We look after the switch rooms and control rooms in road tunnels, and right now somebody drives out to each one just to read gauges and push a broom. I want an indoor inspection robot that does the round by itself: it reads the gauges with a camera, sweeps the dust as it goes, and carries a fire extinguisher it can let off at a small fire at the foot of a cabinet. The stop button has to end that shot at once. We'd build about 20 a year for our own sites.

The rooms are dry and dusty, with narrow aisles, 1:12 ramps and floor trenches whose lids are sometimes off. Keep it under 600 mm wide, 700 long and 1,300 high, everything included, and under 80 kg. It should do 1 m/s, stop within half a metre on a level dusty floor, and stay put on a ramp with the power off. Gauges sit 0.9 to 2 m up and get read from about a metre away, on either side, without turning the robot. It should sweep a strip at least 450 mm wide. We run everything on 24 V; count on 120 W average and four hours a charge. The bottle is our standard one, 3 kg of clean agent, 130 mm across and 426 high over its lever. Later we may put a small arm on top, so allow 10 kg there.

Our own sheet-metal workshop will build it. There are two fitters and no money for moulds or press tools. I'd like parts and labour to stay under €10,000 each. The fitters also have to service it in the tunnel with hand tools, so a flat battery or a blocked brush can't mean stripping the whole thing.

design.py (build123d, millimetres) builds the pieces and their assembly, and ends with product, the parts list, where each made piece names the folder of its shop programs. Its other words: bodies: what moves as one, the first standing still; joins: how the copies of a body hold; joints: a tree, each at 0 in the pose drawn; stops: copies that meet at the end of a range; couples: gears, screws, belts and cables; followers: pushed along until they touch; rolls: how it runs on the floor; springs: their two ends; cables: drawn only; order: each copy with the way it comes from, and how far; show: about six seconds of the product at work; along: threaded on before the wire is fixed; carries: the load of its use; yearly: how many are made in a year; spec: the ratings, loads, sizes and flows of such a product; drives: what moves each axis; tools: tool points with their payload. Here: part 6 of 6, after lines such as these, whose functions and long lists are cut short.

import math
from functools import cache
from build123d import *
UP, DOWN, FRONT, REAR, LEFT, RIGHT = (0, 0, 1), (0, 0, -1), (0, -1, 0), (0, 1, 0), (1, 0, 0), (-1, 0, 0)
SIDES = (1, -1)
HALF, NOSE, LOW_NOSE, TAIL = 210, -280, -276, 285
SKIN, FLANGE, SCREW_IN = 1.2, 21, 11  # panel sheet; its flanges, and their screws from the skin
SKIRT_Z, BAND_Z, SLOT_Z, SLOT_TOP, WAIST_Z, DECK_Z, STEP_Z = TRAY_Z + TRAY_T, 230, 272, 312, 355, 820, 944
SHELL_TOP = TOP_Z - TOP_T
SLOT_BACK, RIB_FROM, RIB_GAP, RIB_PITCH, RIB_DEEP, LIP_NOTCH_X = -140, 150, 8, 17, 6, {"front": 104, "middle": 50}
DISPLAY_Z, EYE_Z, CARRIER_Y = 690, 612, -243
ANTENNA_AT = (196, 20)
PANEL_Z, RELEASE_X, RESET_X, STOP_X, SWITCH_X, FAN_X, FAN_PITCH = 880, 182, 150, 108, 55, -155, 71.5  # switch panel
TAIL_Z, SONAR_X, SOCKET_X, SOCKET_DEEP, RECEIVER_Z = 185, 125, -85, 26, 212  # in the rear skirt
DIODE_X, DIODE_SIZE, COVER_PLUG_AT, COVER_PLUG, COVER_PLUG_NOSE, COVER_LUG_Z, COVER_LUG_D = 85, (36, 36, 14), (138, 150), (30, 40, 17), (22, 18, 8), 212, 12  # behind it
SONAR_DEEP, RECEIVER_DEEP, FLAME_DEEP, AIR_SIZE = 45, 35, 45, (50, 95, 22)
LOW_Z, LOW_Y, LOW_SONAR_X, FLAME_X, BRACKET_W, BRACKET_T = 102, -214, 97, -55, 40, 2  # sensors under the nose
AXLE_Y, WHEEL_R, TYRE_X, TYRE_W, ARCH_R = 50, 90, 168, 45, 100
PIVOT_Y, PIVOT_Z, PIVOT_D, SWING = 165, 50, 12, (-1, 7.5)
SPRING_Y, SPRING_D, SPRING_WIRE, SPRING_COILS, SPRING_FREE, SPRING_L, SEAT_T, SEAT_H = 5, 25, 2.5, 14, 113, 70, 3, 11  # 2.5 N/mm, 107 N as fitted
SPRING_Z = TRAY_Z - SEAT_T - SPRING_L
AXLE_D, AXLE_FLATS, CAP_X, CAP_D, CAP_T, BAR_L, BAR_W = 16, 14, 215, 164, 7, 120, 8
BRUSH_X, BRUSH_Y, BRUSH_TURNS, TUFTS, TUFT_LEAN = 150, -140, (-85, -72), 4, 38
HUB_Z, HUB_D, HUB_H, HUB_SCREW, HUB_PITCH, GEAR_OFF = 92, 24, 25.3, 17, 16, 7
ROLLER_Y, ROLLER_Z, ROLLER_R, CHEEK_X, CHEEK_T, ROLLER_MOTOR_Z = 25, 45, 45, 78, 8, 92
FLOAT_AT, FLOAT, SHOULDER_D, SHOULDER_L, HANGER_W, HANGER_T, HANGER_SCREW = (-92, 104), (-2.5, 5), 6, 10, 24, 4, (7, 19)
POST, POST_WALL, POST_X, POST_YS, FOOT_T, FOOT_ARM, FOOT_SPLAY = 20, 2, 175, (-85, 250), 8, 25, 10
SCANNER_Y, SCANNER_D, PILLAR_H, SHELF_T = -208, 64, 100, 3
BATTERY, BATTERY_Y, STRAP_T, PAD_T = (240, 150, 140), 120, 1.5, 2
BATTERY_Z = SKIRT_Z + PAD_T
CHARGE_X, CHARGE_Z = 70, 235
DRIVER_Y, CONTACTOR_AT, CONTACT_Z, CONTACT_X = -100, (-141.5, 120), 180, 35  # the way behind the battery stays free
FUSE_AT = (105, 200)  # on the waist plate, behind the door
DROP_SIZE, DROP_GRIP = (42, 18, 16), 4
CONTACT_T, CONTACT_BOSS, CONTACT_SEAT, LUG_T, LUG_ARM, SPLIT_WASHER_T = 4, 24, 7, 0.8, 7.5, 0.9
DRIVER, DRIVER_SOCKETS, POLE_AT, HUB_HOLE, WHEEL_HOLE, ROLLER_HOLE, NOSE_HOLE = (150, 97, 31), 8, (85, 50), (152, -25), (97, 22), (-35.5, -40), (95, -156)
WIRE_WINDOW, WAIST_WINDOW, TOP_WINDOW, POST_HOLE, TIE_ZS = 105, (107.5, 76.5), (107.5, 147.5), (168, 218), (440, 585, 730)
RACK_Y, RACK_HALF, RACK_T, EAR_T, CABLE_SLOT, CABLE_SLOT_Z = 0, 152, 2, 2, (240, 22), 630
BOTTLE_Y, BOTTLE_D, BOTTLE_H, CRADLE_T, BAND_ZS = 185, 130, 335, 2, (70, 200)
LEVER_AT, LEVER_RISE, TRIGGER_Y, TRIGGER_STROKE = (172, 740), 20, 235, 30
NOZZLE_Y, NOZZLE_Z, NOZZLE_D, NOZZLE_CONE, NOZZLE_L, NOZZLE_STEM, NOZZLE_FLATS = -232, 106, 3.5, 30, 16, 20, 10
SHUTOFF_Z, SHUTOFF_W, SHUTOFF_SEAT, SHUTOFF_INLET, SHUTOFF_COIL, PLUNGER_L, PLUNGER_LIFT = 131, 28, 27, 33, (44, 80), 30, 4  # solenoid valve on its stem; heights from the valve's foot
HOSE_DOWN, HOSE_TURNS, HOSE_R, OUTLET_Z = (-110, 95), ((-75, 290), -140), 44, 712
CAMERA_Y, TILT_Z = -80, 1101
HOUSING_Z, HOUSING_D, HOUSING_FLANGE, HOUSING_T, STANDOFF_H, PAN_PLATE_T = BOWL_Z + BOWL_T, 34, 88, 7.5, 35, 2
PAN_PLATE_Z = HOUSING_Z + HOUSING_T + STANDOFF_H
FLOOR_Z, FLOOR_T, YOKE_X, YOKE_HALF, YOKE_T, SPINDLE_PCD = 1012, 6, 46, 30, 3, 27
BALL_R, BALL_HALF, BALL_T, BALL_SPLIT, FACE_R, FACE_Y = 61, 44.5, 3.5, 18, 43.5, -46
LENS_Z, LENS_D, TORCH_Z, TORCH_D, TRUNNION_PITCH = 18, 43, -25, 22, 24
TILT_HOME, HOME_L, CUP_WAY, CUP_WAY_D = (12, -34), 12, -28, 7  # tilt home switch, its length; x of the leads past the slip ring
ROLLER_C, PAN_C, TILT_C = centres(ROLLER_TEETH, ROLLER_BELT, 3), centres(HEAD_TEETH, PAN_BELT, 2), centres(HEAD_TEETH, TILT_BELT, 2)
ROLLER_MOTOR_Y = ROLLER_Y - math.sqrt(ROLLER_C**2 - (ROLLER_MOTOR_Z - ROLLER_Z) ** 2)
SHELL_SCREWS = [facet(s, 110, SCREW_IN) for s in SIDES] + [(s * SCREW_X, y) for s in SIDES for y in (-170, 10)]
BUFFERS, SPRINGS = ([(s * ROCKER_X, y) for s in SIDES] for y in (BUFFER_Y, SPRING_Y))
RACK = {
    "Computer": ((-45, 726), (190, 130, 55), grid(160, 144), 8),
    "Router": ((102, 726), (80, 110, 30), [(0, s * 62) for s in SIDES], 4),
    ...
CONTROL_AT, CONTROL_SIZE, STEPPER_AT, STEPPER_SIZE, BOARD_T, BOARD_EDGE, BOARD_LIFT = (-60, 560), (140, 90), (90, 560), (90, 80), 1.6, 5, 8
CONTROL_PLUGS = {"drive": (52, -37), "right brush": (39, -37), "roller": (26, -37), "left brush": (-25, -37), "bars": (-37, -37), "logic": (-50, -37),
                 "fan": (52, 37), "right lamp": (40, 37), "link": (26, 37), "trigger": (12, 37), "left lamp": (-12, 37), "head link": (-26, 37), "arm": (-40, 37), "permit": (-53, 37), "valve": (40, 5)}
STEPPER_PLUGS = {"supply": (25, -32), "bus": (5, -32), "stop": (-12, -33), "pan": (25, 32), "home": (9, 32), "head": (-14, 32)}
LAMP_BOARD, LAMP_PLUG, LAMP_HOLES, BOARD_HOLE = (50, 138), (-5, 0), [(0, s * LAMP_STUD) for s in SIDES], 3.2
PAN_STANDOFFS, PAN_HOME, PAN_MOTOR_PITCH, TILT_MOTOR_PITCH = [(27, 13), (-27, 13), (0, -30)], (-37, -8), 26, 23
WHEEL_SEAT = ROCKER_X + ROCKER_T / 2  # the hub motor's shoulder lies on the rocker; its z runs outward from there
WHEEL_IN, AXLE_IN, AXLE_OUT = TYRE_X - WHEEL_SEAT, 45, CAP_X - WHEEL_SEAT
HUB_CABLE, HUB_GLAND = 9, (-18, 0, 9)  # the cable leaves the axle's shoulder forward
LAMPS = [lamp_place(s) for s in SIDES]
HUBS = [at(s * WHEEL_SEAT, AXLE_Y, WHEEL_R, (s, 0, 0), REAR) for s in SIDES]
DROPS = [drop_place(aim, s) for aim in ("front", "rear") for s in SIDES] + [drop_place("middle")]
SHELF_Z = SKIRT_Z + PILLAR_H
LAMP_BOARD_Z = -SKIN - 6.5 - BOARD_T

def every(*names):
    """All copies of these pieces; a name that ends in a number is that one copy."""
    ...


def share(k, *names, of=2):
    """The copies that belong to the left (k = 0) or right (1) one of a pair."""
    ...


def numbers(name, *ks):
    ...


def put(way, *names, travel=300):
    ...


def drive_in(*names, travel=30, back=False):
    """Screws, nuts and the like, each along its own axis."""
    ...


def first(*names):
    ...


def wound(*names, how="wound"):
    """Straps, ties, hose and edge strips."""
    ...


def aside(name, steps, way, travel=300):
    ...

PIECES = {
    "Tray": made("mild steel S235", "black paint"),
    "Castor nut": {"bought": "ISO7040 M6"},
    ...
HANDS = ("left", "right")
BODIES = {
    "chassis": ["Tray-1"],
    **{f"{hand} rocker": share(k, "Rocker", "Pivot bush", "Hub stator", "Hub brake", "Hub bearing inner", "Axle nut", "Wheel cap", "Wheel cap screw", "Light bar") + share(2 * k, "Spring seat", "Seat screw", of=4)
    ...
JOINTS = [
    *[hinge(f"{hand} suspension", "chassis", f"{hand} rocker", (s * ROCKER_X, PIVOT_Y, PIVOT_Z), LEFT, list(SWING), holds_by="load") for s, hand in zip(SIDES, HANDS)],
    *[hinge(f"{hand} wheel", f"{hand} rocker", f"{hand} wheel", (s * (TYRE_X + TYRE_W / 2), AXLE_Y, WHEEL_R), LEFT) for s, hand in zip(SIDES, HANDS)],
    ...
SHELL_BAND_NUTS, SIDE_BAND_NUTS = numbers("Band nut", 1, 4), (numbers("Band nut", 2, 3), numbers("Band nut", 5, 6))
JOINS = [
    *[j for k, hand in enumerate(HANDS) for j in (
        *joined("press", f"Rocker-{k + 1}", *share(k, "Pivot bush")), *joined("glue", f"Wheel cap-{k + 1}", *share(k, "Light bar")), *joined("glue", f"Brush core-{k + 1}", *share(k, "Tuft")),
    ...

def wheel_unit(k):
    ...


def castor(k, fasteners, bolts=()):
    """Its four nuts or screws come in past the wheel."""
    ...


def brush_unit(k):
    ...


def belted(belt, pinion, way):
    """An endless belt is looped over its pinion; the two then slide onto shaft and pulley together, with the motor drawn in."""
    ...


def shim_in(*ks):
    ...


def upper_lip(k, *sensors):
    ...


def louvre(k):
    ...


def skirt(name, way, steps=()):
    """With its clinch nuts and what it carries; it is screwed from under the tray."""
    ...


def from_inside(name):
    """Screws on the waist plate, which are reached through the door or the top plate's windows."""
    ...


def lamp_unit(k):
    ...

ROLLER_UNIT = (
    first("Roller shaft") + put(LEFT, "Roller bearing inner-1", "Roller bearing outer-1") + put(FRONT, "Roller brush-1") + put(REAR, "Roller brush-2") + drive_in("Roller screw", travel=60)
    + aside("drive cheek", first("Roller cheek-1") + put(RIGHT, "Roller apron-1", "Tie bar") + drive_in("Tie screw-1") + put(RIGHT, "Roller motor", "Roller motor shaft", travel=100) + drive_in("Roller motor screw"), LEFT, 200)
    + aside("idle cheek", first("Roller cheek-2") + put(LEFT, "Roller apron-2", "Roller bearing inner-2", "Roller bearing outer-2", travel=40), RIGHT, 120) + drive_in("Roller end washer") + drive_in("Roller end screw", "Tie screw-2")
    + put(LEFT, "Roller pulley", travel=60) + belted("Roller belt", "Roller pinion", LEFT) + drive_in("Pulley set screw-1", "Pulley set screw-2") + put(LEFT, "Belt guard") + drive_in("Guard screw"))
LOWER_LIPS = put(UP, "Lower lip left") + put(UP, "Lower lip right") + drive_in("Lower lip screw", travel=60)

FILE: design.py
REAR_COVER = (
    louvre(0) + louvre(1) + drive_in("Louvre screw", travel=130) + put(REAR, "Contact block") + drive_in("Contact block screw") + put(REAR, "Contact plate") + drive_in("Contact screw")
    + drive_in("Contact lug") + drive_in("Contact washer") + drive_in("Contact nut") + put(REAR, "Charge socket", "Sonar-1", "Sonar-2", "Dock receiver")
    + drive_in("Charge socket nut", "Sonar nut-1", "Sonar nut-2", "Dock receiver nut", travel=70) + put(FRONT, "Charge diodes", "Cover plug") + drive_in(*numbers("Plug screw", 1, 2, 3, 4)))
UNDER_NOSE = (
    put(DOWN, "Glide") + drive_in("Glide screw") + put(DOWN, "Sensor bracket") + drive_in("Bracket screw") + put(FRONT, "Sonar-3", "Sonar-4", "Flame sensor") + drive_in("Sonar nut-3", "Sonar nut-4", "Flame sensor nut", travel=55)
    + put(UP, "Shut-off valve", "Shut-off plunger") + drive_in("Hose clip-2"))
FRONT_SHELL = (
    first("Front shell") + [{"put": [copy], "path": [[0, 0, -15], [-x / 4, 30, 0], [0, 450, 0]]} for copy, (x, _) in zip(every("Shell nut"), SHELL_SCREWS)]
    + [{"put": [copy], "path": [[0, 0, 15], [-s * 50, 0, 0], [0, 450, 0]]} for copy, s in zip(SHELL_BAND_NUTS, SIDES)] + drive_in("Lamp stud") + lamp_unit(0) + lamp_unit(1) + put(FRONT, "Screen bezel") + put(FRONT, "Screen window")
    + aside("display", first("Display carrier") + put(FRONT, "Display", "Forward camera") + drive_in("Display screw"), REAR, 400) + drive_in("Bezel screw"))
ELECTRONICS = first("Electronics plate") + drive_in("Board standoff", back=True) + drive_in("Unit nut") + wound("Slot grommet") + put(REAR, *RACK) + drive_in("Unit screw") + put(REAR, "Control board", "Pan tilt board") + drive_in("Board screw")
DOOR_UNIT = (
    first("Side panel right") + put(REAR, "Door") + put(REAR, "Hinge fixed leaf", "Hinge door leaf") + drive_in(*share(1, "Panel nut"), *SIDE_BAND_NUTS[1])
    + put(REAR, "Lock barrel") + put(FRONT, "Lock nut") + put(FRONT, "Lock cam"))
REAR_HOUSING = (
    first("Rear housing") + drive_in("Lid nut") + put(REAR, "Stop button", "Main switch", "Reset button", "Release button")
    + drive_in("Stop button nut", "Main switch nut", "Reset button nut", "Release button nut", travel=70)
    + put(FRONT, "Fan", "Air sensor") + put(REAR, "Filter frame") + drive_in("Fan screw", "Air sensor screw") + put(UP, "Filter mat"))
UPPER_BODY = (
    first("Waist plate") + put(UP, "Post", travel=700) + put(UP, "Top plate") + put(DOWN, "Side rail") + put(DOWN, "Post foot") + put(REAR, "Cover lug") + drive_in("Camera nut")
    + aside("electronics", ELECTRONICS, REAR, 400) + shim_in(7, 8) + drive_in("Plate screw") + put(REAR, "Bottle cradle") + shim_in(9, 10) + drive_in("Cradle screw", "Hose grommet")
    + put(REAR, "Main fuse") + drive_in("Fuse screw") + wound("Window strip") + drive_in("Frame grommet") + wound("Cable tie", how="tied")
    + put(UP, "Trigger actuator", "Trigger rod") + drive_in("Trigger screw") + put(DOWN, "Trigger shoe", travel=30) + drive_in("Shoe screw")
    + aside("bottle", first("Extinguisher", "Valve lever") + put(FRONT, "Hose clip-1"), REAR) + wound("Bottle strap", how="tied")
    + aside("relief valve", first("Relief valve") + put(UP, "Hose clip-3", travel=30) + put(DOWN, "Hose clip-4", travel=30), REAR) + wound("Hose", how="threaded")
    + aside("front shell", FRONT_SHELL, FRONT, 400) + shim_in(1, 2, 3, 4, 5, 6) + drive_in("Shell screw") + upper_lip(0, 0, 4) + upper_lip(1, 1)
    + [{"put": share(k, "Upper lip screw"), "path": [[0, 0, 40], [0, 215, 0], [s * 400, 0, 0]]} for k, s in enumerate(SIDES)] + put(UP, *numbers("Shim", 11, 12, 13, 14))
    + aside("door", DOOR_UNIT, REAR, 400) + aside("left panel", first("Side panel left") + drive_in(*share(0, "Panel nut"), *SIDE_BAND_NUTS[0]), LEFT) + drive_in("Panel screw")
    + from_inside("Corner screw") + put(LEFT, "Band panel left") + put(RIGHT, "Band panel right") + drive_in("Band screw", travel=300))
BALL = (
    first("Ball front") + put(RIGHT, "Drive trunnion", travel=30) + put(LEFT, "Cable trunnion", travel=30) + drive_in("Trunnion screw")
    + put(LEFT, "Tilt bearing inner-1", "Tilt bearing outer-1") + put(RIGHT, "Tilt bearing inner-2", "Tilt bearing outer-2") + put(RIGHT, "Home magnet-2") + put(REAR, "Illuminator")
    + put(FRONT, "Face plate", "Lens glass", "Illuminator glass") + aside("zoom block", first("Zoom camera") + put(DOWN, "Camera chassis") + drive_in("Zoom screw"), REAR) + drive_in("Chassis screw", travel=60)
    + put(REAR, "Ball cap") + drive_in("Ball cap screw", travel=60))
YOKE = (
    BALL + aside("motor cheek", first("Yoke cheek-1") + put(RIGHT, "Tilt motor", "Tilt motor shaft") + drive_in("Tilt motor screw", "Tilt pin-1"), LEFT, 120)
    + aside("switch cheek", first("Yoke cheek-2") + put(RIGHT, "Home switch-2") + drive_in("Home switch nut-2", "Tilt pin-2"), RIGHT, 120)
    + put(LEFT, "Tilt pulley") + drive_in("Pulley set screw-5") + belted("Tilt belt", "Head pinion-2", LEFT) + drive_in("Pulley set screw-4", "Trunnion bush"))
# Both pan bearings are pressed onto the spindle by their inner rings; the set then slides into its housing.
SPINDLE = (
    first("Pan plate") + put(DOWN, "Pan motor", "Pan motor shaft") + drive_in("Pan motor screw") + put(UP, "Home switch-1") + drive_in("Home switch nut-1")
    + put(DOWN, "Pan bearing inner-2", "Pan bearing outer-2") + aside("pan pulley", first("Pan spindle") + put(DOWN, "Pan pulley"), UP)
    + put(DOWN, "Inner spacer") + put(DOWN, "Bearing spacer") + put(DOWN, "Pan bearing inner-1", "Pan bearing outer-1") + put(DOWN, "Circlip"))
PAN_STAGE = (
    first("Pan housing") + drive_in("Pan standoff", "Housing bush") + aside("spindle", SPINDLE, UP) + belted("Pan belt", "Head pinion-1", UP) + drive_in("Pulley set screw-3") + drive_in("Pan plate screw")
    + aside("yoke floor", first("Yoke floor") + put(DOWN, "Home magnet-1"), UP) + drive_in("Floor screw", "Spindle bush") + put(DOWN, "Slip ring", "Slip ring rotor") + drive_in("Slip ring screw"))
HEAD = (
    first("Camera cup") + aside("pan and tilt", PAN_STAGE + aside("yoke", YOKE, UP) + drive_in("Yoke screw")
        + put(FRONT, "Yoke cover front") + put(REAR, "Yoke cover rear") + drive_in("Cover screw", "Arm screw", travel=80), UP)
    + put(DOWN, "Neck") + drive_in("Cup screw", travel=60) + put(UP, "Cup rim"))

# Every screw without a lock nut gets medium threadlocker in metal; each belt is set before its screws are tightened. The bottle's safety pin is drawn once it is strapped in.
# Service, all with the robot standing: the door gives main fuse, bottle, relief valve, boards and units, and the plugs of all leads to base and head. The filter mat is drawn out of its frame.
# The rear cover, skirt and louvres as one, is held by four screws from outside and unplugs itself; it gives the battery, which slides out, and the contactor.
# The front skirt with the lower lips is held by four screws under the nose; it gives scanner, shut-off valve and driver, and the side skirts give the brush motors.
# With the drawer out, the roller is cleaned from behind, and each half of its brush comes off by two screws. With housing, camera and deck off, the top plate's front window gives display and lamps.
ORDER = (
    first("Tray") + drive_in("Buffer", "Tray grommet") + put(DOWN, "Pivot block", "Rear castor block")
    + aside("cover socket", first("Plug bracket") + put(REAR, "Cover socket") + drive_in("Plug screw-5", "Plug screw-6"), UP) + drive_in("Block screw")
    + aside("hood", first("Roller hood") + put(REAR, "Hood flap", travel=120), DOWN) + drive_in("Hood screw")
    + put(UP, "Brush motor", "Brush motor shaft") + drive_in("Brush motor screw") + put(DOWN, "Felt ring") + put(UP, "Wheel driver", "Contactor") + drive_in("Base unit screw")
    + put(UP, "Wheel well") + drive_in("Well screw") + put(DOWN, "Roller hanger") + drive_in("Hanger screw")
    + aside("left rail", first("Drawer rail-1") + drive_in("Drawer magnet-1"), DOWN) + aside("right rail", first("Drawer rail-2") + drive_in("Drawer magnet-2"), DOWN) + drive_in("Rail screw")
    + castor(1, share(0, "Castor screw")) + castor(2, share(1, "Castor screw")) + wheel_unit(0) + wheel_unit(1) + aside("roller unit", ROLLER_UNIT, DOWN) + drive_in("Float screw")
    + put(DOWN, "Nozzle") + drive_in("Nozzle nut") + put(DOWN, "Castor block") + castor(0, every("Castor nut"), ["Castor bolt"]) + UNDER_NOSE
    + put(UP, "Battery stop", "Battery strap-1", "Battery pad-2", "Battery pad-3") + drive_in(*numbers("Strap screw", 2, 4, 5, 6, 7, 8))
    + drive_in("Pillar", travel=120) + aside("scanner", first("Scanner shelf") + put(UP, "Laser scanner") + drive_in("Scanner screw"), UP) + drive_in("Shelf screw")
    + aside("upper body", UPPER_BODY, UP) + drive_in("Frame bolt") + wound("Lower hose", how="threaded") + skirt("Side skirt left", LEFT) + skirt("Side skirt right", RIGHT) + skirt("Front skirt", FRONT, LOWER_LIPS)
    + aside("battery", first("Battery") + put(UP, "Battery pad-1"), REAR) + put(REAR, "Battery strap-2") + [{"put": numbers("Strap screw", 1, 3), "path": [[0, 0, 30], [0, 300, 0]]}]
    + skirt("Rear skirt", REAR, REAR_COVER) + drive_in("Lug screw") + put(UP, "Deck") + drive_in("Deck screw", "Deck grommet")
    + aside("rear housing", REAR_HOUSING, UP) + drive_in("Housing screw", travel=140)
    + aside("lid", first("Housing lid") + put(DOWN, "Housing front") + drive_in("Antenna grommet"), UP) + drive_in("Lid side screw", "Lid rear screw")
    + put(UP, "Speaker", "Camera spacer") + put(UP, "Foot cover left") + put(UP, "Foot cover right")
    + aside("pedestal", first("Pedestal") + put(UP, "Neck pipe") + drive_in("Neck tab") + drive_in("Tab screw"), UP) + put(UP, "Cable hood") + put(UP, "Hood sleeve", travel=30) + drive_in("Camera bolt", travel=100)
    + aside("head", HEAD, UP) + drive_in("Neck screw") + put(UP, "Antenna") + brush_unit(0) + brush_unit(1)
    + aside("drawer", first("Dust drawer") + put(REAR, "Drawer back") + put(FRONT, "Drawer front"), REAR))

# Electrics
# 24 V main:  LiFePO4 battery 25.6 V 25 Ah, 29.2 V when full > 40 A fuse > main switch > contactor and fuse block; 6 mm2.
#             Dock contacts and socket each go through an ideal diode, so that neither makes the other live, then through the cover's connector to the battery's charge port,
#             which has its own 15 A fuse and is dead until a charger is seen; 1.5 mm2.
# 24 V drive: behind the 50 A contactor, 30 A peak. Wheel driver (2 x 15 A) > hub motors (3 x 1.5 mm2, with screened encoder pairs) and their brake coils (0.3 A each).
# 24 V sweep: from the control board through the contactor's auxiliary contact and back, 8 A peak, 1 mm2 > brushes (0.5 A each), roller (1.7 A) and the trigger relay's coil.
# 24 V logic: fuse block > converter (10 A), safety relay (2 A) and control board (10 A, 1 mm2) > fan, lamp boards, light bars, trigger (0.7 A) and shut-off valve (0.4 A). Each output of the board has a resettable fuse.
# 12 V:       converter, 10 A > the fuse block's second bus > computer (5 A) > display, forward camera, speaker and the RS485 sensors; router (2 A) > scanner;
#             pan tilt board (3 A) > pan (1 A) and tilt (0.67 A) steppers and, behind resettable fuses, home switches, zoom camera and illuminator.
# Stop:       both contacts of the stop button and the reset button > safety relay. At once it cuts both steppers and the trigger relay and makes the wheel driver brake; after 0.5 s it drops the contactor.
#             From 1 m/s the robot stands in 0.2 m where the friction is 0.5, and in 0.4 m where it is only 0.3. The driver speeds it up at 0.5 m/s2 at most, and at 0.3 on ramps, which it goes down at 0.7 m/s at most.
#             While the release button is held, it feeds the brake coils from the safety relay's supply, so that the robot can be pushed.
# Drops:      the five drop sensors take 5 V from the wheel driver and work its forward and reverse limit inputs directly: 0.03 m pass before it brakes, and there is 0.6 m of warning.
# Obstacles:  the two sonars under the nose, which see from the floor up, and the scanner's guarded field lie in the same closed loop of the forward limit input. They open it at 0.7 m.
# Reversing:  at 0.2 m/s at most, as is turning on the spot; two sonars watch the floor behind, and the dock receiver steers the tail onto the dock.
# Trigger:    a relay on the control board opens the shut-off valve and drives the rod out only while the board's controller, the computer's arming contact and the safety relay all allow it.
#             When it falls back, or the power fails, the shut-off valve's spring ends the shot at once; the logic rail then draws the rod in. Flame sensor and both cameras look along the nozzle.
# Air:        the fan blows in through its filter and keeps the body under slight pressure; the air leaves by the air sensor, the louvres and the skirts.
# Data:       CAN to the wheel driver; RS485 to battery, both boards, and air, flame, sonar and dock sensors; Ethernet from the router to computer, scanner and zoom camera.
# Each cable below is one sheath with all its cores, but for the single cores of the main current and the dock; plugs, most lugs and most ties are not drawn
RED, DARK, GREY, BLUE, YELLOW = "red rubber", "black rubber", "grey rubber", "blue rubber", "yellow rubber"
PLUG_Y, SLOT_WAY = RACK_Y + BOARD_LIFT + BOARD_T + 6, CABLE_SLOT_Z


def lead(d, finish, *points, on="chassis", then=None, last=0):
    """A cable of straight runs and bends of three diameters; its last points lie on a second body."""
    points = [Vector(*p) for p in points]
    ways = [(b - a).normalized() for a, b in zip(points, points[1:])]
    through = [(0, points[0], ways[0])]
    for k, (a, b) in enumerate(zip(ways, ways[1:]), 1):
        reach = 3.05 * d * math.tan(math.radians(a.get_angle(b)) / 2)
        through += [(k, points[k] - a * reach, a), (k, points[k] + b * reach, b)]
    through.append((len(ways), points[-1], ways[-1]))
    return {"d": d, "finish": finish, "through": [[then if k > len(ways) - last else on, [round(v, 2) for v in p], [round(v, 4) for v in way]] for k, p, way in through]}


def from_board(name, lane):
    """Out of a plug on either board, as far as a lane behind it."""
    (x, z), (u, v) = (CONTROL_AT, CONTROL_PLUGS[name]) if name in CONTROL_PLUGS else (STEPPER_AT, STEPPER_PLUGS[name])
    return (x - u, PLUG_Y, z + v), (x - u, lane, z + v)


def from_unit(name, k, z, aside=0):
    """Down out of a unit's socket, counted from the right, as far as z."""
    (x, middle), (w, h, deep), _, count = RACK[name]
    x, y = x + (k - (count - 1) / 2) * (w - 8) / count + aside, RACK_Y + 0.4 * deep
    return (x, y, middle - h / 2 + 4), (x, y, z)


def to_driver(k, y, z, aside=0):
    """From height z down a lane at y, and into a socket of the wheel driver, counted from the right."""
    x, low = (k - (DRIVER_SOCKETS - 1) / 2) * (DRIVER[0] - 8) / DRIVER_SOCKETS + aside, SKIRT_Z + 0.4 * DRIVER[2]
    return (x, y, z), (x, y, low), (x, DRIVER_Y + DRIVER[1] / 2 - 4, low)


def up_the_post(x, u, v):
    """Tied to the left rear post at x, then through the top plate's grommet, so far off its middle."""
    y = POST_YS[1] - POST / 2 - 2.7
    return (x, y, TIE_ZS[0] - 15), (x, y, TIE_ZS[-1] + 20), (POST_HOLE[0] + u, POST_HOLE[1] + v, SHELL_TOP - 20)


def from_drop(k):
    return [(DROPS[k] * Pos(0, 0, DROP_SIZE[2] + z)).position for z in (0, 9)]


def up_the_neck(plug, x, y):
    start, out = from_board(plug, 36)
    return start, out, (out[0], 36, SLOT_WAY - 6), (out[0], -30, SLOT_WAY - 6), (x, CAMERA_Y + y, 710), (x, CAMERA_Y + y, 905)


def in_head(*points):
    return [(x, CAMERA_Y + y, z) for x, y, z in points]


POLE_Y, POLE_Z, STUD_Z, FUSE_Z = BATTERY_Y + POLE_AT[1], BATTERY_Z + BATTERY[2] + 10, SKIRT_Z + 59, WAIST_Z + 36
STUD_X, STUD_IN, STUD_OUT = CONTACTOR_AT[0], CONTACTOR_AT[1] + 10, CONTACTOR_AT[1] - 10
FUSE_X, FUSE_IN, FUSE_OUT = FUSE_AT[0], FUSE_AT[1] - 22, FUSE_AT[1] + 22
CHARGE_Y, LUG_Z, RING_TOP, RING_FOOT = BATTERY_Y + BATTERY[1] / 2 + 6, CONTACT_Z + LUG_ARM, HOUSING_Z + 10, HOUSING_Z - 26
SONAR_Y, RECEIVER_Y, DIODE_Y = TAIL - SONAR_DEEP, TAIL - RECEIVER_DEEP, TAIL - SKIN - DIODE_SIZE[2]
PLUG_IN, PLUG_OUT, SOCKET_TOP = COVER_PLUG_AT[0] - COVER_PLUG[0] / 2, COVER_PLUG_AT[0] + COVER_PLUG[0] / 2, COVER_PLUG_AT[1] + COVER_PLUG[1] / 2
CABLES = [
    # main current
    lead(5, RED, (POLE_AT[0], POLE_Y, POLE_Z), (POLE_AT[0], POLE_Y, 300), (POLE_AT[0], 120, 300), (POLE_AT[0], 120, 420), (FUSE_X, FUSE_IN, 420), (FUSE_X, FUSE_IN, FUSE_Z)),
    lead(5, RED, (FUSE_X, FUSE_OUT, FUSE_Z), (FUSE_X, FUSE_OUT, 407), (150, 237, 407), *up_the_post(168, -7, 0), (161, POST_HOLE[1], PANEL_Z), (SWITCH_X + 5, 195, PANEL_Z), (SWITCH_X + 5, TAIL - 55, PANEL_Z)),
    lead(5, RED, (STUD_X + 3, STUD_IN, STUD_Z), (STUD_X + 3, STUD_IN, 322), (170, 212, 322), (170, 212, 378), *up_the_post(173.2, -1, -7), (167, 211, PANEL_Z), (SWITCH_X - 5, 183, PANEL_Z), (SWITCH_X - 5, TAIL - 55, PANEL_Z)),
    lead(5, RED, (STUD_X, STUD_OUT, STUD_Z), (STUD_X, STUD_OUT, 225), (-136, 8, 225), *to_driver(1, 8, 225)),
    lead(5, DARK, (3 - POLE_AT[0], POLE_Y, POLE_Z), (3 - POLE_AT[0], POLE_Y, 296), *to_driver(2, 15, 296)),
    lead(5, RED, *from_unit("Fuse block", 0, 372), (-137, 80, 372), (-137, 80, 300), (STUD_X - 3, STUD_IN, 270), (STUD_X - 3, STUD_IN, STUD_Z)),
    lead(5, DARK, *from_unit("Fuse block", 1, 372), (-124, 90, 372), (-124, 90, 308), (-POLE_AT[0] - 3, POLE_Y, 308), (-POLE_AT[0] - 3, POLE_Y, POLE_Z)),
    lead(6.5, GREY, *from_board("drive", 46), (-148, 46, 470), (-148, 46, 300), (-154, 60, 250), (-154, 60, 160), (-154, CONTACTOR_AT[1] - 15.6, 160)),
    # charging
    lead(3, RED, (CONTACT_X, TAIL - 2, LUG_Z), (CONTACT_X, 254, LUG_Z), (DIODE_X - 12, 254, LUG_Z), (DIODE_X - 12, DIODE_Y, LUG_Z)),
    lead(3, DARK, (-CONTACT_X, TAIL - 2, LUG_Z), (-CONTACT_X, 247, LUG_Z), (DIODE_X - 5, 247, LUG_Z), (DIODE_X - 5, DIODE_Y, LUG_Z)),
    lead(6.5, GREY, (SOCKET_X, TAIL - SOCKET_DEEP, TAIL_Z), (SOCKET_X, 228, TAIL_Z), (DIODE_X + 8, 228, TAIL_Z), (DIODE_X + 8, DIODE_Y, TAIL_Z)),
    lead(6.5, GREY, (DIODE_X, 277, TAIL_Z - DIODE_SIZE[1] / 2), (DIODE_X, 277, 145), (PLUG_IN, 277, 145)),
    lead(6.5, GREY, (147, 260, SOCKET_TOP), (147, 260, CHARGE_Z), (CHARGE_X + 10, 235, CHARGE_Z), (CHARGE_X + 10, CHARGE_Y, CHARGE_Z)),
    # logic supplies, and the 12 V bus
    lead(6.5, GREY, *from_unit("Fuse block", 2, 370), (-111, 62, 370), (-111, 62, 440), (-10, 66, 478), *from_board("logic", 66)[::-1]),
    lead(3, GREY, *from_unit("Fuse block", 3, 378), (-98, 34, 378), (-90, 68, 378), (5, 68, 362), *from_unit("Safety relay", 0, 362, -3.1)[::-1]),
    lead(6.5, GREY, *from_unit("Fuse block", 4, 361), *from_unit("Converter", 0, 361)[::-1]),
    lead(6.5, GREY, *from_unit("Converter", 1, 366), (118, 56, 366), (118, 86, 400), (-72, 86, 400), (-72, 56, 370), *from_unit("Fuse block", 5, 370)[::-1]),
    lead(5, GREY, *from_unit("Fuse block", 6, 374), (-59, 52, 374), (-59, 52, 472), (35, 56, 500), (35, 56, 626), *from_unit("Computer", 7, 626)[::-1]),
    lead(4, GREY, *from_unit("Fuse block", 7, 376), (-46, 44, 376), (-46, 44, 474), (65, 44, 490), *from_board("supply", 44)[::-1]),
    lead(3, GREY, *from_unit("Fuse block", 8, 378), (-33, 40, 378), (-33, 38, 470), (129, 38, 474), (129, 38, 644), *from_unit("Router", 3, 644)[::-1]),
    # stop circuit
    lead(3, YELLOW, *from_unit("Safety relay", 2, 360, -3.2), (100, 100, 360), (179, 200, 392), *up_the_post(177.4, 0, 6), (POST_HOLE[0], 224, 855), (STOP_X, 222, 855), (STOP_X, 222, PANEL_Z), (STOP_X, TAIL - 47, PANEL_Z)),
    lead(2.5, YELLOW, *from_unit("Safety relay", 2, 360), (106, 100, 360), (183, 200, 392), *up_the_post(180.3, 5, 2), (173, 220, 860), (RESET_X, 238, 860), (RESET_X, 238, PANEL_Z), (RESET_X, TAIL - 30, PANEL_Z)),
    lead(2.5, YELLOW, *from_unit("Safety relay", 2, 360, 3.2), (112, 100, 360), (187, 200, 392), *up_the_post(183, 9, -1), (177, 217, PANEL_Z), (RELEASE_X, 236, PANEL_Z), (RELEASE_X, TAIL - 30, PANEL_Z)),
    lead(2.5, YELLOW, *from_unit("Safety relay", 1, 365, -2), (64, 84, 365), (64, 84, 330), (-131, 160, 330), (-131, 160, 150), (-131, CONTACTOR_AT[1] + 17, 150)),
    lead(4, YELLOW, *from_unit("Safety relay", 1, 365, 2), (66, 72, 365), (66, 72, 310), *to_driver(4, 5, 290)),
    lead(3, YELLOW, *from_unit("Safety relay", 0, 364, 3.1), (10, 74, 364), (10, 74, 490), *from_board("stop", 50)[::-1]),
    lead(2.5, YELLOW, *from_unit("Safety relay", 0, 369), (8, 60, 369), (16, 78, 400), (16, 78, 560), *from_board("permit", 60)[::-1]),
    # wheels, their light bars and the sensors that stop them
    *[lead(HUB_CABLE, DARK, *to_driver(k, -15, 205)[::-1], (s * (HUB_HOLE[0] - 2), HUB_HOLE[1], 205), (s * (HUB_HOLE[0] + 1.5), HUB_HOLE[1], WHEEL_R), (hub * Pos(*HUB_GLAND)).position, then=f"{hand} rocker", last=1)
      for s, hand, hub, k in zip(SIDES, HANDS, HUBS, (7, 0))],
    *[lead(2, BLUE, *from_board("bars", lane), (s * x, lane, 502), (s * x, lane, 320), (s * WHEEL_HOLE[0], WHEEL_HOLE[1], 290), (s * WHEEL_HOLE[0], WHEEL_HOLE[1], WHEEL_R + 13), (s * WHEEL_HOLE[0], AXLE_Y, WHEEL_R),
           (s * (WHEEL_SEAT - AXLE_IN), AXLE_Y, WHEEL_R), (s * (CAP_X + CAP_T - 3), AXLE_Y, WHEEL_R), then=f"{hand} rocker", last=2) for s, hand, x, lane in zip(SIDES, HANDS, (90, 66), (32, 38))],
    *[lead(2.5, GREY, *from_drop(k), (x, SLOT_BACK + 15, 343), (x, SLOT_BACK + 15, 320), *to_driver(5, -32, z, aside))
      for k, x, z, aside in ((0, LIP_NOTCH_X["front"], 230, 4), (4, LIP_NOTCH_X["middle"], 250, 0), (1, -LIP_NOTCH_X["front"], 280, -4))],
    *[lead(2.5, GREY, (s * LOW_SONAR_X, LOW_Y + SONAR_DEEP, LOW_Z), (s * LOW_SONAR_X, NOSE_HOLE[1], LOW_Z), (s * LOW_SONAR_X, NOSE_HOLE[1], z), (s * LOW_SONAR_X, -62, z), *to_driver(6, -40, z, aside))
      for s, z, aside in ((1, 165, 4.8), (-1, 172, 1.6))],
    lead(2.5, GREY, (-4, SCANNER_Y, SHELF_Z + SHELF_T), (-4, SCANNER_Y, 205), *to_driver(6, -36, 205, -1.6)),
    lead(2.5, GREY, *from_drop(2), (128, 226, 332), (128, 226, 295), (158, 258, 250), (158, 258, 200), (163, 275, 185), (163, 275, 160), (PLUG_OUT, 275, 160)),
    lead(2.5, GREY, *from_drop(3), (-128, 226, 332), (-128, 226, 295), (-105, 256, 250), (-105, 256, 136), (100, 256, 136), (108, 270, 136), (PLUG_IN, 270, 136)),
    lead(3, GREY, (148, 252, SOCKET_TOP), (148, 252, 205), (135, 180, 205), (135, 180, 245), (135, 20, 245), *to_driver(6, -8, 245, -4.8)),
    # sweeper, trigger, shut-off valve, fan and lamps
    *[lead(3, GREY, *from_board(f"{hand} brush", lane), *over, (s * 99, lane, 325), (s * BRUSH_X - s * GEAR_OFF, -118, 325), (s * BRUSH_X - s * GEAR_OFF, -118, 200), (s * BRUSH_X - s * GEAR_OFF, BRUSH_Y, 200),
           (s * BRUSH_X - s * GEAR_OFF, BRUSH_Y, SKIRT_Z + 58)) for s, hand, lane, over in zip(SIDES, HANDS, (72, 42), ([(99, 72, 510)], []))],
    lead(4, GREY, *from_board("roller", 48), (-86, 48, 315), (*ROLLER_HOLE, 240), (*ROLLER_HOLE, ROLLER_MOTOR_Z), (-10, ROLLER_MOTOR_Y, ROLLER_MOTOR_Z), (CHEEK_X - 76, ROLLER_MOTOR_Y, ROLLER_MOTOR_Z), then="roller unit", last=2),
    lead(3, GREY, *from_board("trigger", 76), (-64, 130, 640), (-64, 130, 868), (-40, TRIGGER_Y - 33, 868), (-15, TRIGGER_Y - 33, 868)),
    lead(3, GREY, *from_board("valve", 56), (-78, 56, 480), (-78, 56, 328), (-50, -60, 300), (-36, -120, 235), (-36, -165, 200), (-36, NOZZLE_Y, 200), (-16, NOZZLE_Y, 200)),
    lead(2.5, GREY, *from_board("fan", 70), (-150, 110, 640), (-150, 110, 850), (FAN_X - 33, 230, 850), (FAN_X - 33, TAIL - SKIN - 25, 850)),
    *[lead(2.5, BLUE, *from_board(f"{hand} lamp", 32), (x, 32, SLOT_WAY - 6), (x, -40, SLOT_WAY - 6), *[(lamp * Pos(*LAMP_PLUG, z)).position for z in (-60, LAMP_BOARD_Z)]) for hand, lamp, x in zip(HANDS, LAMPS, (-44, -112))],
    # data
    lead(3, BLUE, *from_unit("Computer", 0, 628), (-150, 32, 610), (-150, 32, 270), *to_driver(3, -25, 235)),
    lead(3, BLUE, *from_unit("Computer", 1, 634, -4.5), (-106, 60, 634), (-152, 60, 610), (-152, 60, 325), (-60, 66, 320), (-60, 90, 290), (-60, 90, POLE_Z - 10)),
    lead(3, BLUE, *from_unit("Computer", 1, 640), (-102, 72, 640), (-152, 95, 600), (-152, 95, 290), (-152, 200, 290), (141, 200, 290), (141, 252, 210), (141, 252, SOCKET_TOP)),
    lead(3, BLUE, (SONAR_X + 3, SONAR_Y, TAIL_Z), (SONAR_X + 3, 226, TAIL_Z), (108, 226, 170), (108, 270, 160), (PLUG_IN, 270, 160)),
    *[lead(3, BLUE, (s * (SONAR_X - 3), SONAR_Y, TAIL_Z), (s * (SONAR_X - 3), 218, TAIL_Z), (s * 110, 218, 160), (s * 20, 238, 160), (s * 2, 238, RECEIVER_Z), (s * 2, RECEIVER_Y, RECEIVER_Z)) for s in SIDES],
    lead(3, BLUE, *from_unit("Computer", 1, 646, 4.5), (-97, 70, 646), (-90, 150, 700), (-90, 150, 850), (-45, 240, 850), (-45, 272, 850), (-AIR_SIZE[0] / 2, 272, 850)),
    lead(3, BLUE, *from_unit("Computer", 3, SLOT_WAY, -5.3), (-62, -30, SLOT_WAY), (-88, -125, 400), (-88, -125, 200), (3 - NOSE_HOLE[0], NOSE_HOLE[1], 160), (3 - NOSE_HOLE[0], NOSE_HOLE[1], LOW_Z), (FLAME_X, NOSE_HOLE[1], LOW_Z),
         (FLAME_X, LOW_Y + FLAME_DEEP, LOW_Z)),
    lead(3, BLUE, *from_unit("Computer", 2, 632, -3), (-86, 40, 615), *from_board("link", 40)[::-1]),
    lead(2.5, RED, *from_unit("Computer", 2, 644, 3), (-76, 48, 644), (-20, 48, 630), *from_board("arm", 48)[::-1]),
    lead(3, BLUE, *from_board("head link", 36), (85, 36, 550), *from_board("bus", 36)[::-1]),
    lead(5, DARK, *from_unit("Computer", 3, SLOT_WAY), (-56, -60, SLOT_WAY), (0, -180, DISPLAY_Z), (0, CARRIER_Y, DISPLAY_Z)),
    lead(3, DARK, *from_unit("Computer", 4, SLOT_WAY), (-34, -60, SLOT_WAY), (0, -190, EYE_Z), (0, CARRIER_Y, EYE_Z)),
    lead(2, DARK, *from_unit("Computer", 5, SLOT_WAY), (-6, CAMERA_Y - 9, SLOT_WAY), (-6, CAMERA_Y - 9, DECK_Z + 18), (-6, CAMERA_Y - 50, DECK_Z + 18)),
    lead(4, BLUE, *from_unit("Computer", 6, 638), *from_unit("Router", 0, 638)[::-1]),
    lead(4, BLUE, *from_unit("Router", 1, SLOT_WAY), (93, -20, SLOT_WAY), (40, -110, 560), (40, -110, 190), (3, SCANNER_Y, 190), (3, SCANNER_Y, SHELF_Z + SHELF_T)),
    lead(2, DARK, (125, 15, 781), (125, 15, 800), (152, 106, 800), (152, 106, DECK_Z + 9), (169, 68, DECK_Z + 9), (184, 30, DECK_Z + 9), (ANTENNA_AT[0] - 6, ANTENNA_AT[1] + 4, DECK_Z + 8)),
    # up to the camera: two cables end on the slip ring, two pass it
    lead(4, BLUE, *from_unit("Router", 2, SLOT_WAY + 4), (111, -30, SLOT_WAY + 4), *in_head((4, -4, 730), (4, -4, RING_FOOT))),
    lead(5, GREY, *up_the_neck("head", 3, 4)[:-1], (3, CAMERA_Y + 4, RING_FOOT)),
    lead(3, GREY, *up_the_neck("pan", -10, 2), *in_head((-14, 1, 921), (CUP_WAY, 1, 941), (CUP_WAY, 1, 970), (-40, 20, 978), (-34, PAN_C, 978), (-17.5, PAN_C, 978))),
    lead(1.5, GREY, *up_the_neck("home", -10, -2), *in_head((-14, -2, 921), (CUP_WAY, -1.6, 941), (CUP_WAY, -1.6, 970), (*PAN_HOME, 982), (*PAN_HOME, PAN_PLATE_Z))),
    # behind the slip ring
    lead(3, GREY, *in_head((-1.6, -0.6, RING_TOP), (-1.6, -0.6, 1027), (-53.5, 0, 1027), (-53.5, 0, 1074), (-62, 0, 1088), (-62, 0, TILT_Z), (-20, 0, TILT_Z)), on="yoke", then="ball", last=1),
    lead(3, GREY, *in_head((1.6, -0.6, RING_TOP), (1.6, -0.6, 1027), (YOKE_X - 32, -0.6, 1027)), on="yoke"),
    lead(1.5, GREY, *in_head((0, 2, RING_TOP), (0, 2, 1023), (-55, 6, 1023), (-62.2, TILT_HOME[0], 1050), (-62.2, TILT_HOME[0], TILT_Z + TILT_HOME[1]), (0.5 - YOKE_X - HOME_L, TILT_HOME[0], TILT_Z + TILT_HOME[1])), on="yoke"),
    lead(2, GREY, *in_head((-20, -10, TILT_Z + 10), (-31, -10, TILT_Z + 10), (-31, -10, TILT_Z - 29), (0, -10, TILT_Z - 29), (0, FACE_Y + 21, TILT_Z - 29)), on="ball"),
]

product = {
    "name": "Indoor inspection robot with pan-tilt camera, sweeper and extinguisher",
    "yearly": 20,
    "pieces": {name: piece if "bought" in piece else {"folder": name.lower().replace(" ", "_"), **piece} for name, piece in PIECES.items()},
    "bodies": BODIES,
    "joins": JOINS,
    "joints": JOINTS,
    "stops": [
        *[{"joint": f"{hand} suspension", "at": end, "between": [f"Rocker-{k + 1}", f"{stop}-{k + 1}"]} for k, hand in enumerate(HANDS) for end, stop in zip(SWING, ("Buffer", "Pivot block"))],
        *[{"joint": "roller float", "at": end, "between": ["Roller cheek-1", "Tray-1"]} for end in FLOAT],
        *[{"joint": "shut-off", "at": end, "between": ["Shut-off plunger-1", "Shut-off valve-1"]} for end in (0, PLUNGER_LIFT)],
        {"joint": "drawer", "at": 0, "between": ["Drawer back-1", "Drawer rail-1"]},
        {"joint": "door", "at": 0, "between": ["Door-1", "Side panel left-1"]},
    ],
    "springs": [{"copy": f"Spring-{k + 1}", "from": [f"{hand} rocker", [x, y, SPRING_Z]], "to": ["chassis", [x, y, SPRING_Z + SPRING_L]]} for k, (hand, (x, y)) in enumerate(zip(HANDS, SPRINGS))],
    "couples": [
        {"follows": "roller rotor", "drive": "roller", "between": ["Roller pinion-1", "Roller pulley-1"], "belt": "Roller belt-1"},
        {"follows": "pan rotor", "drive": "pan", "between": ["Head pinion-1", "Pan pulley-1"], "belt": "Pan belt-1"},
        {"follows": "tilt rotor", "drive": "tilt", "between": ["Head pinion-2", "Tilt pulley-1"], "belt": "Tilt belt-1"},
    ],
    "followers": [{"joint": "valve", "between": ["Valve lever-1", "Trigger shoe-1"], "toward": -1}],
    "rolls": {"along": list(FRONT), "wheels": [["left wheel", "Tyre-1"], ["right wheel", "Tyre-2"], ["left castor", "Castor tyre-2"], ["right castor", "Castor tyre-3"]]},
    "drives": [
        *[{"joint": f"{hand} wheel", "by": [f"Hub stator-{k + 1}", f"Hub rotor-{k + 1}"], "rated": 5, "peak": 12, "speed": 640, "brake": True} for k, hand in enumerate(HANDS)],
        *[{"joint": f"{hand} brush", "by": [f"Brush motor-{k + 1}", f"Brush motor shaft-{k + 1}"], "rated": 0.35, "peak": 1.2, "speed": 600} for k, hand in enumerate(HANDS)],
        {"joint": "roller", "by": ["Roller motor-1", "Roller motor shaft-1"], "rated": 0.27, "peak": 0.8, "speed": 6000},
        {"joint": "pan", "by": ["Pan motor-1", "Pan motor shaft-1"], "rated": 0.3, "peak": 0.57, "speed": 60},
        {"joint": "tilt", "by": ["Tilt motor-1", "Tilt motor shaft-1"], "rated": 0.15, "peak": 0.28, "speed": 40},
        {"joint": "trigger", "by": ["Trigger actuator-1", "Trigger rod-1"], "rated": 300, "peak": 400, "speed": 15, "brake": True},
        {"joint": "shut-off", "by": ["Shut-off valve-1", "Shut-off plunger-1"], "rated": 10, "peak": 15, "speed": 150},
    ],
    "tools": [{"on": "Ball front-1", "at": [0, CAMERA_Y + FACE_Y, TILT_Z + LENS_Z], "payload_kg": 0}],
    "carries": [{"on": ["Deck-1"], "newtons": 100}],  # the optional arm
    "cables": CABLES,
    "order": ORDER,
    "show": [
        {"move": {"front swivel": -160}, "seconds": 0.4},
        {"move": {"roll": 400, "front castor": 728, "left brush": 720, "right brush": 720, "roller": -2160}, "seconds": 2, "steady": True},
        {"move": {"pan": 90, "tilt": 40}, "seconds": 1.5},
        {"move": {"pan": 0, "tilt": -20}, "seconds": 1.5},
        {"move": {"shut-off": PLUNGER_LIFT}, "seconds": 0.1},
        {"move": {"trigger": TRIGGER_STROKE}, "seconds": 2},
    ],
    "spec": {"grams": 76000, "size": [None, None, TILT_Z + BALL_R], "volts": 24, "watts": 120, "run_hours": 4,
             "flows": [{"of": "clean agent", "bar": 15, "in": [0, BOTTLE_Y - 36, OUTLET_Z], "out": [0, NOZZLE_Y - NOZZLE_L + 1, NOZZLE_Z], "open": {"shut-off": PLUNGER_LIFT}, "shut": {"shut-off": 0}, "bore": NOZZLE_D}]},
}
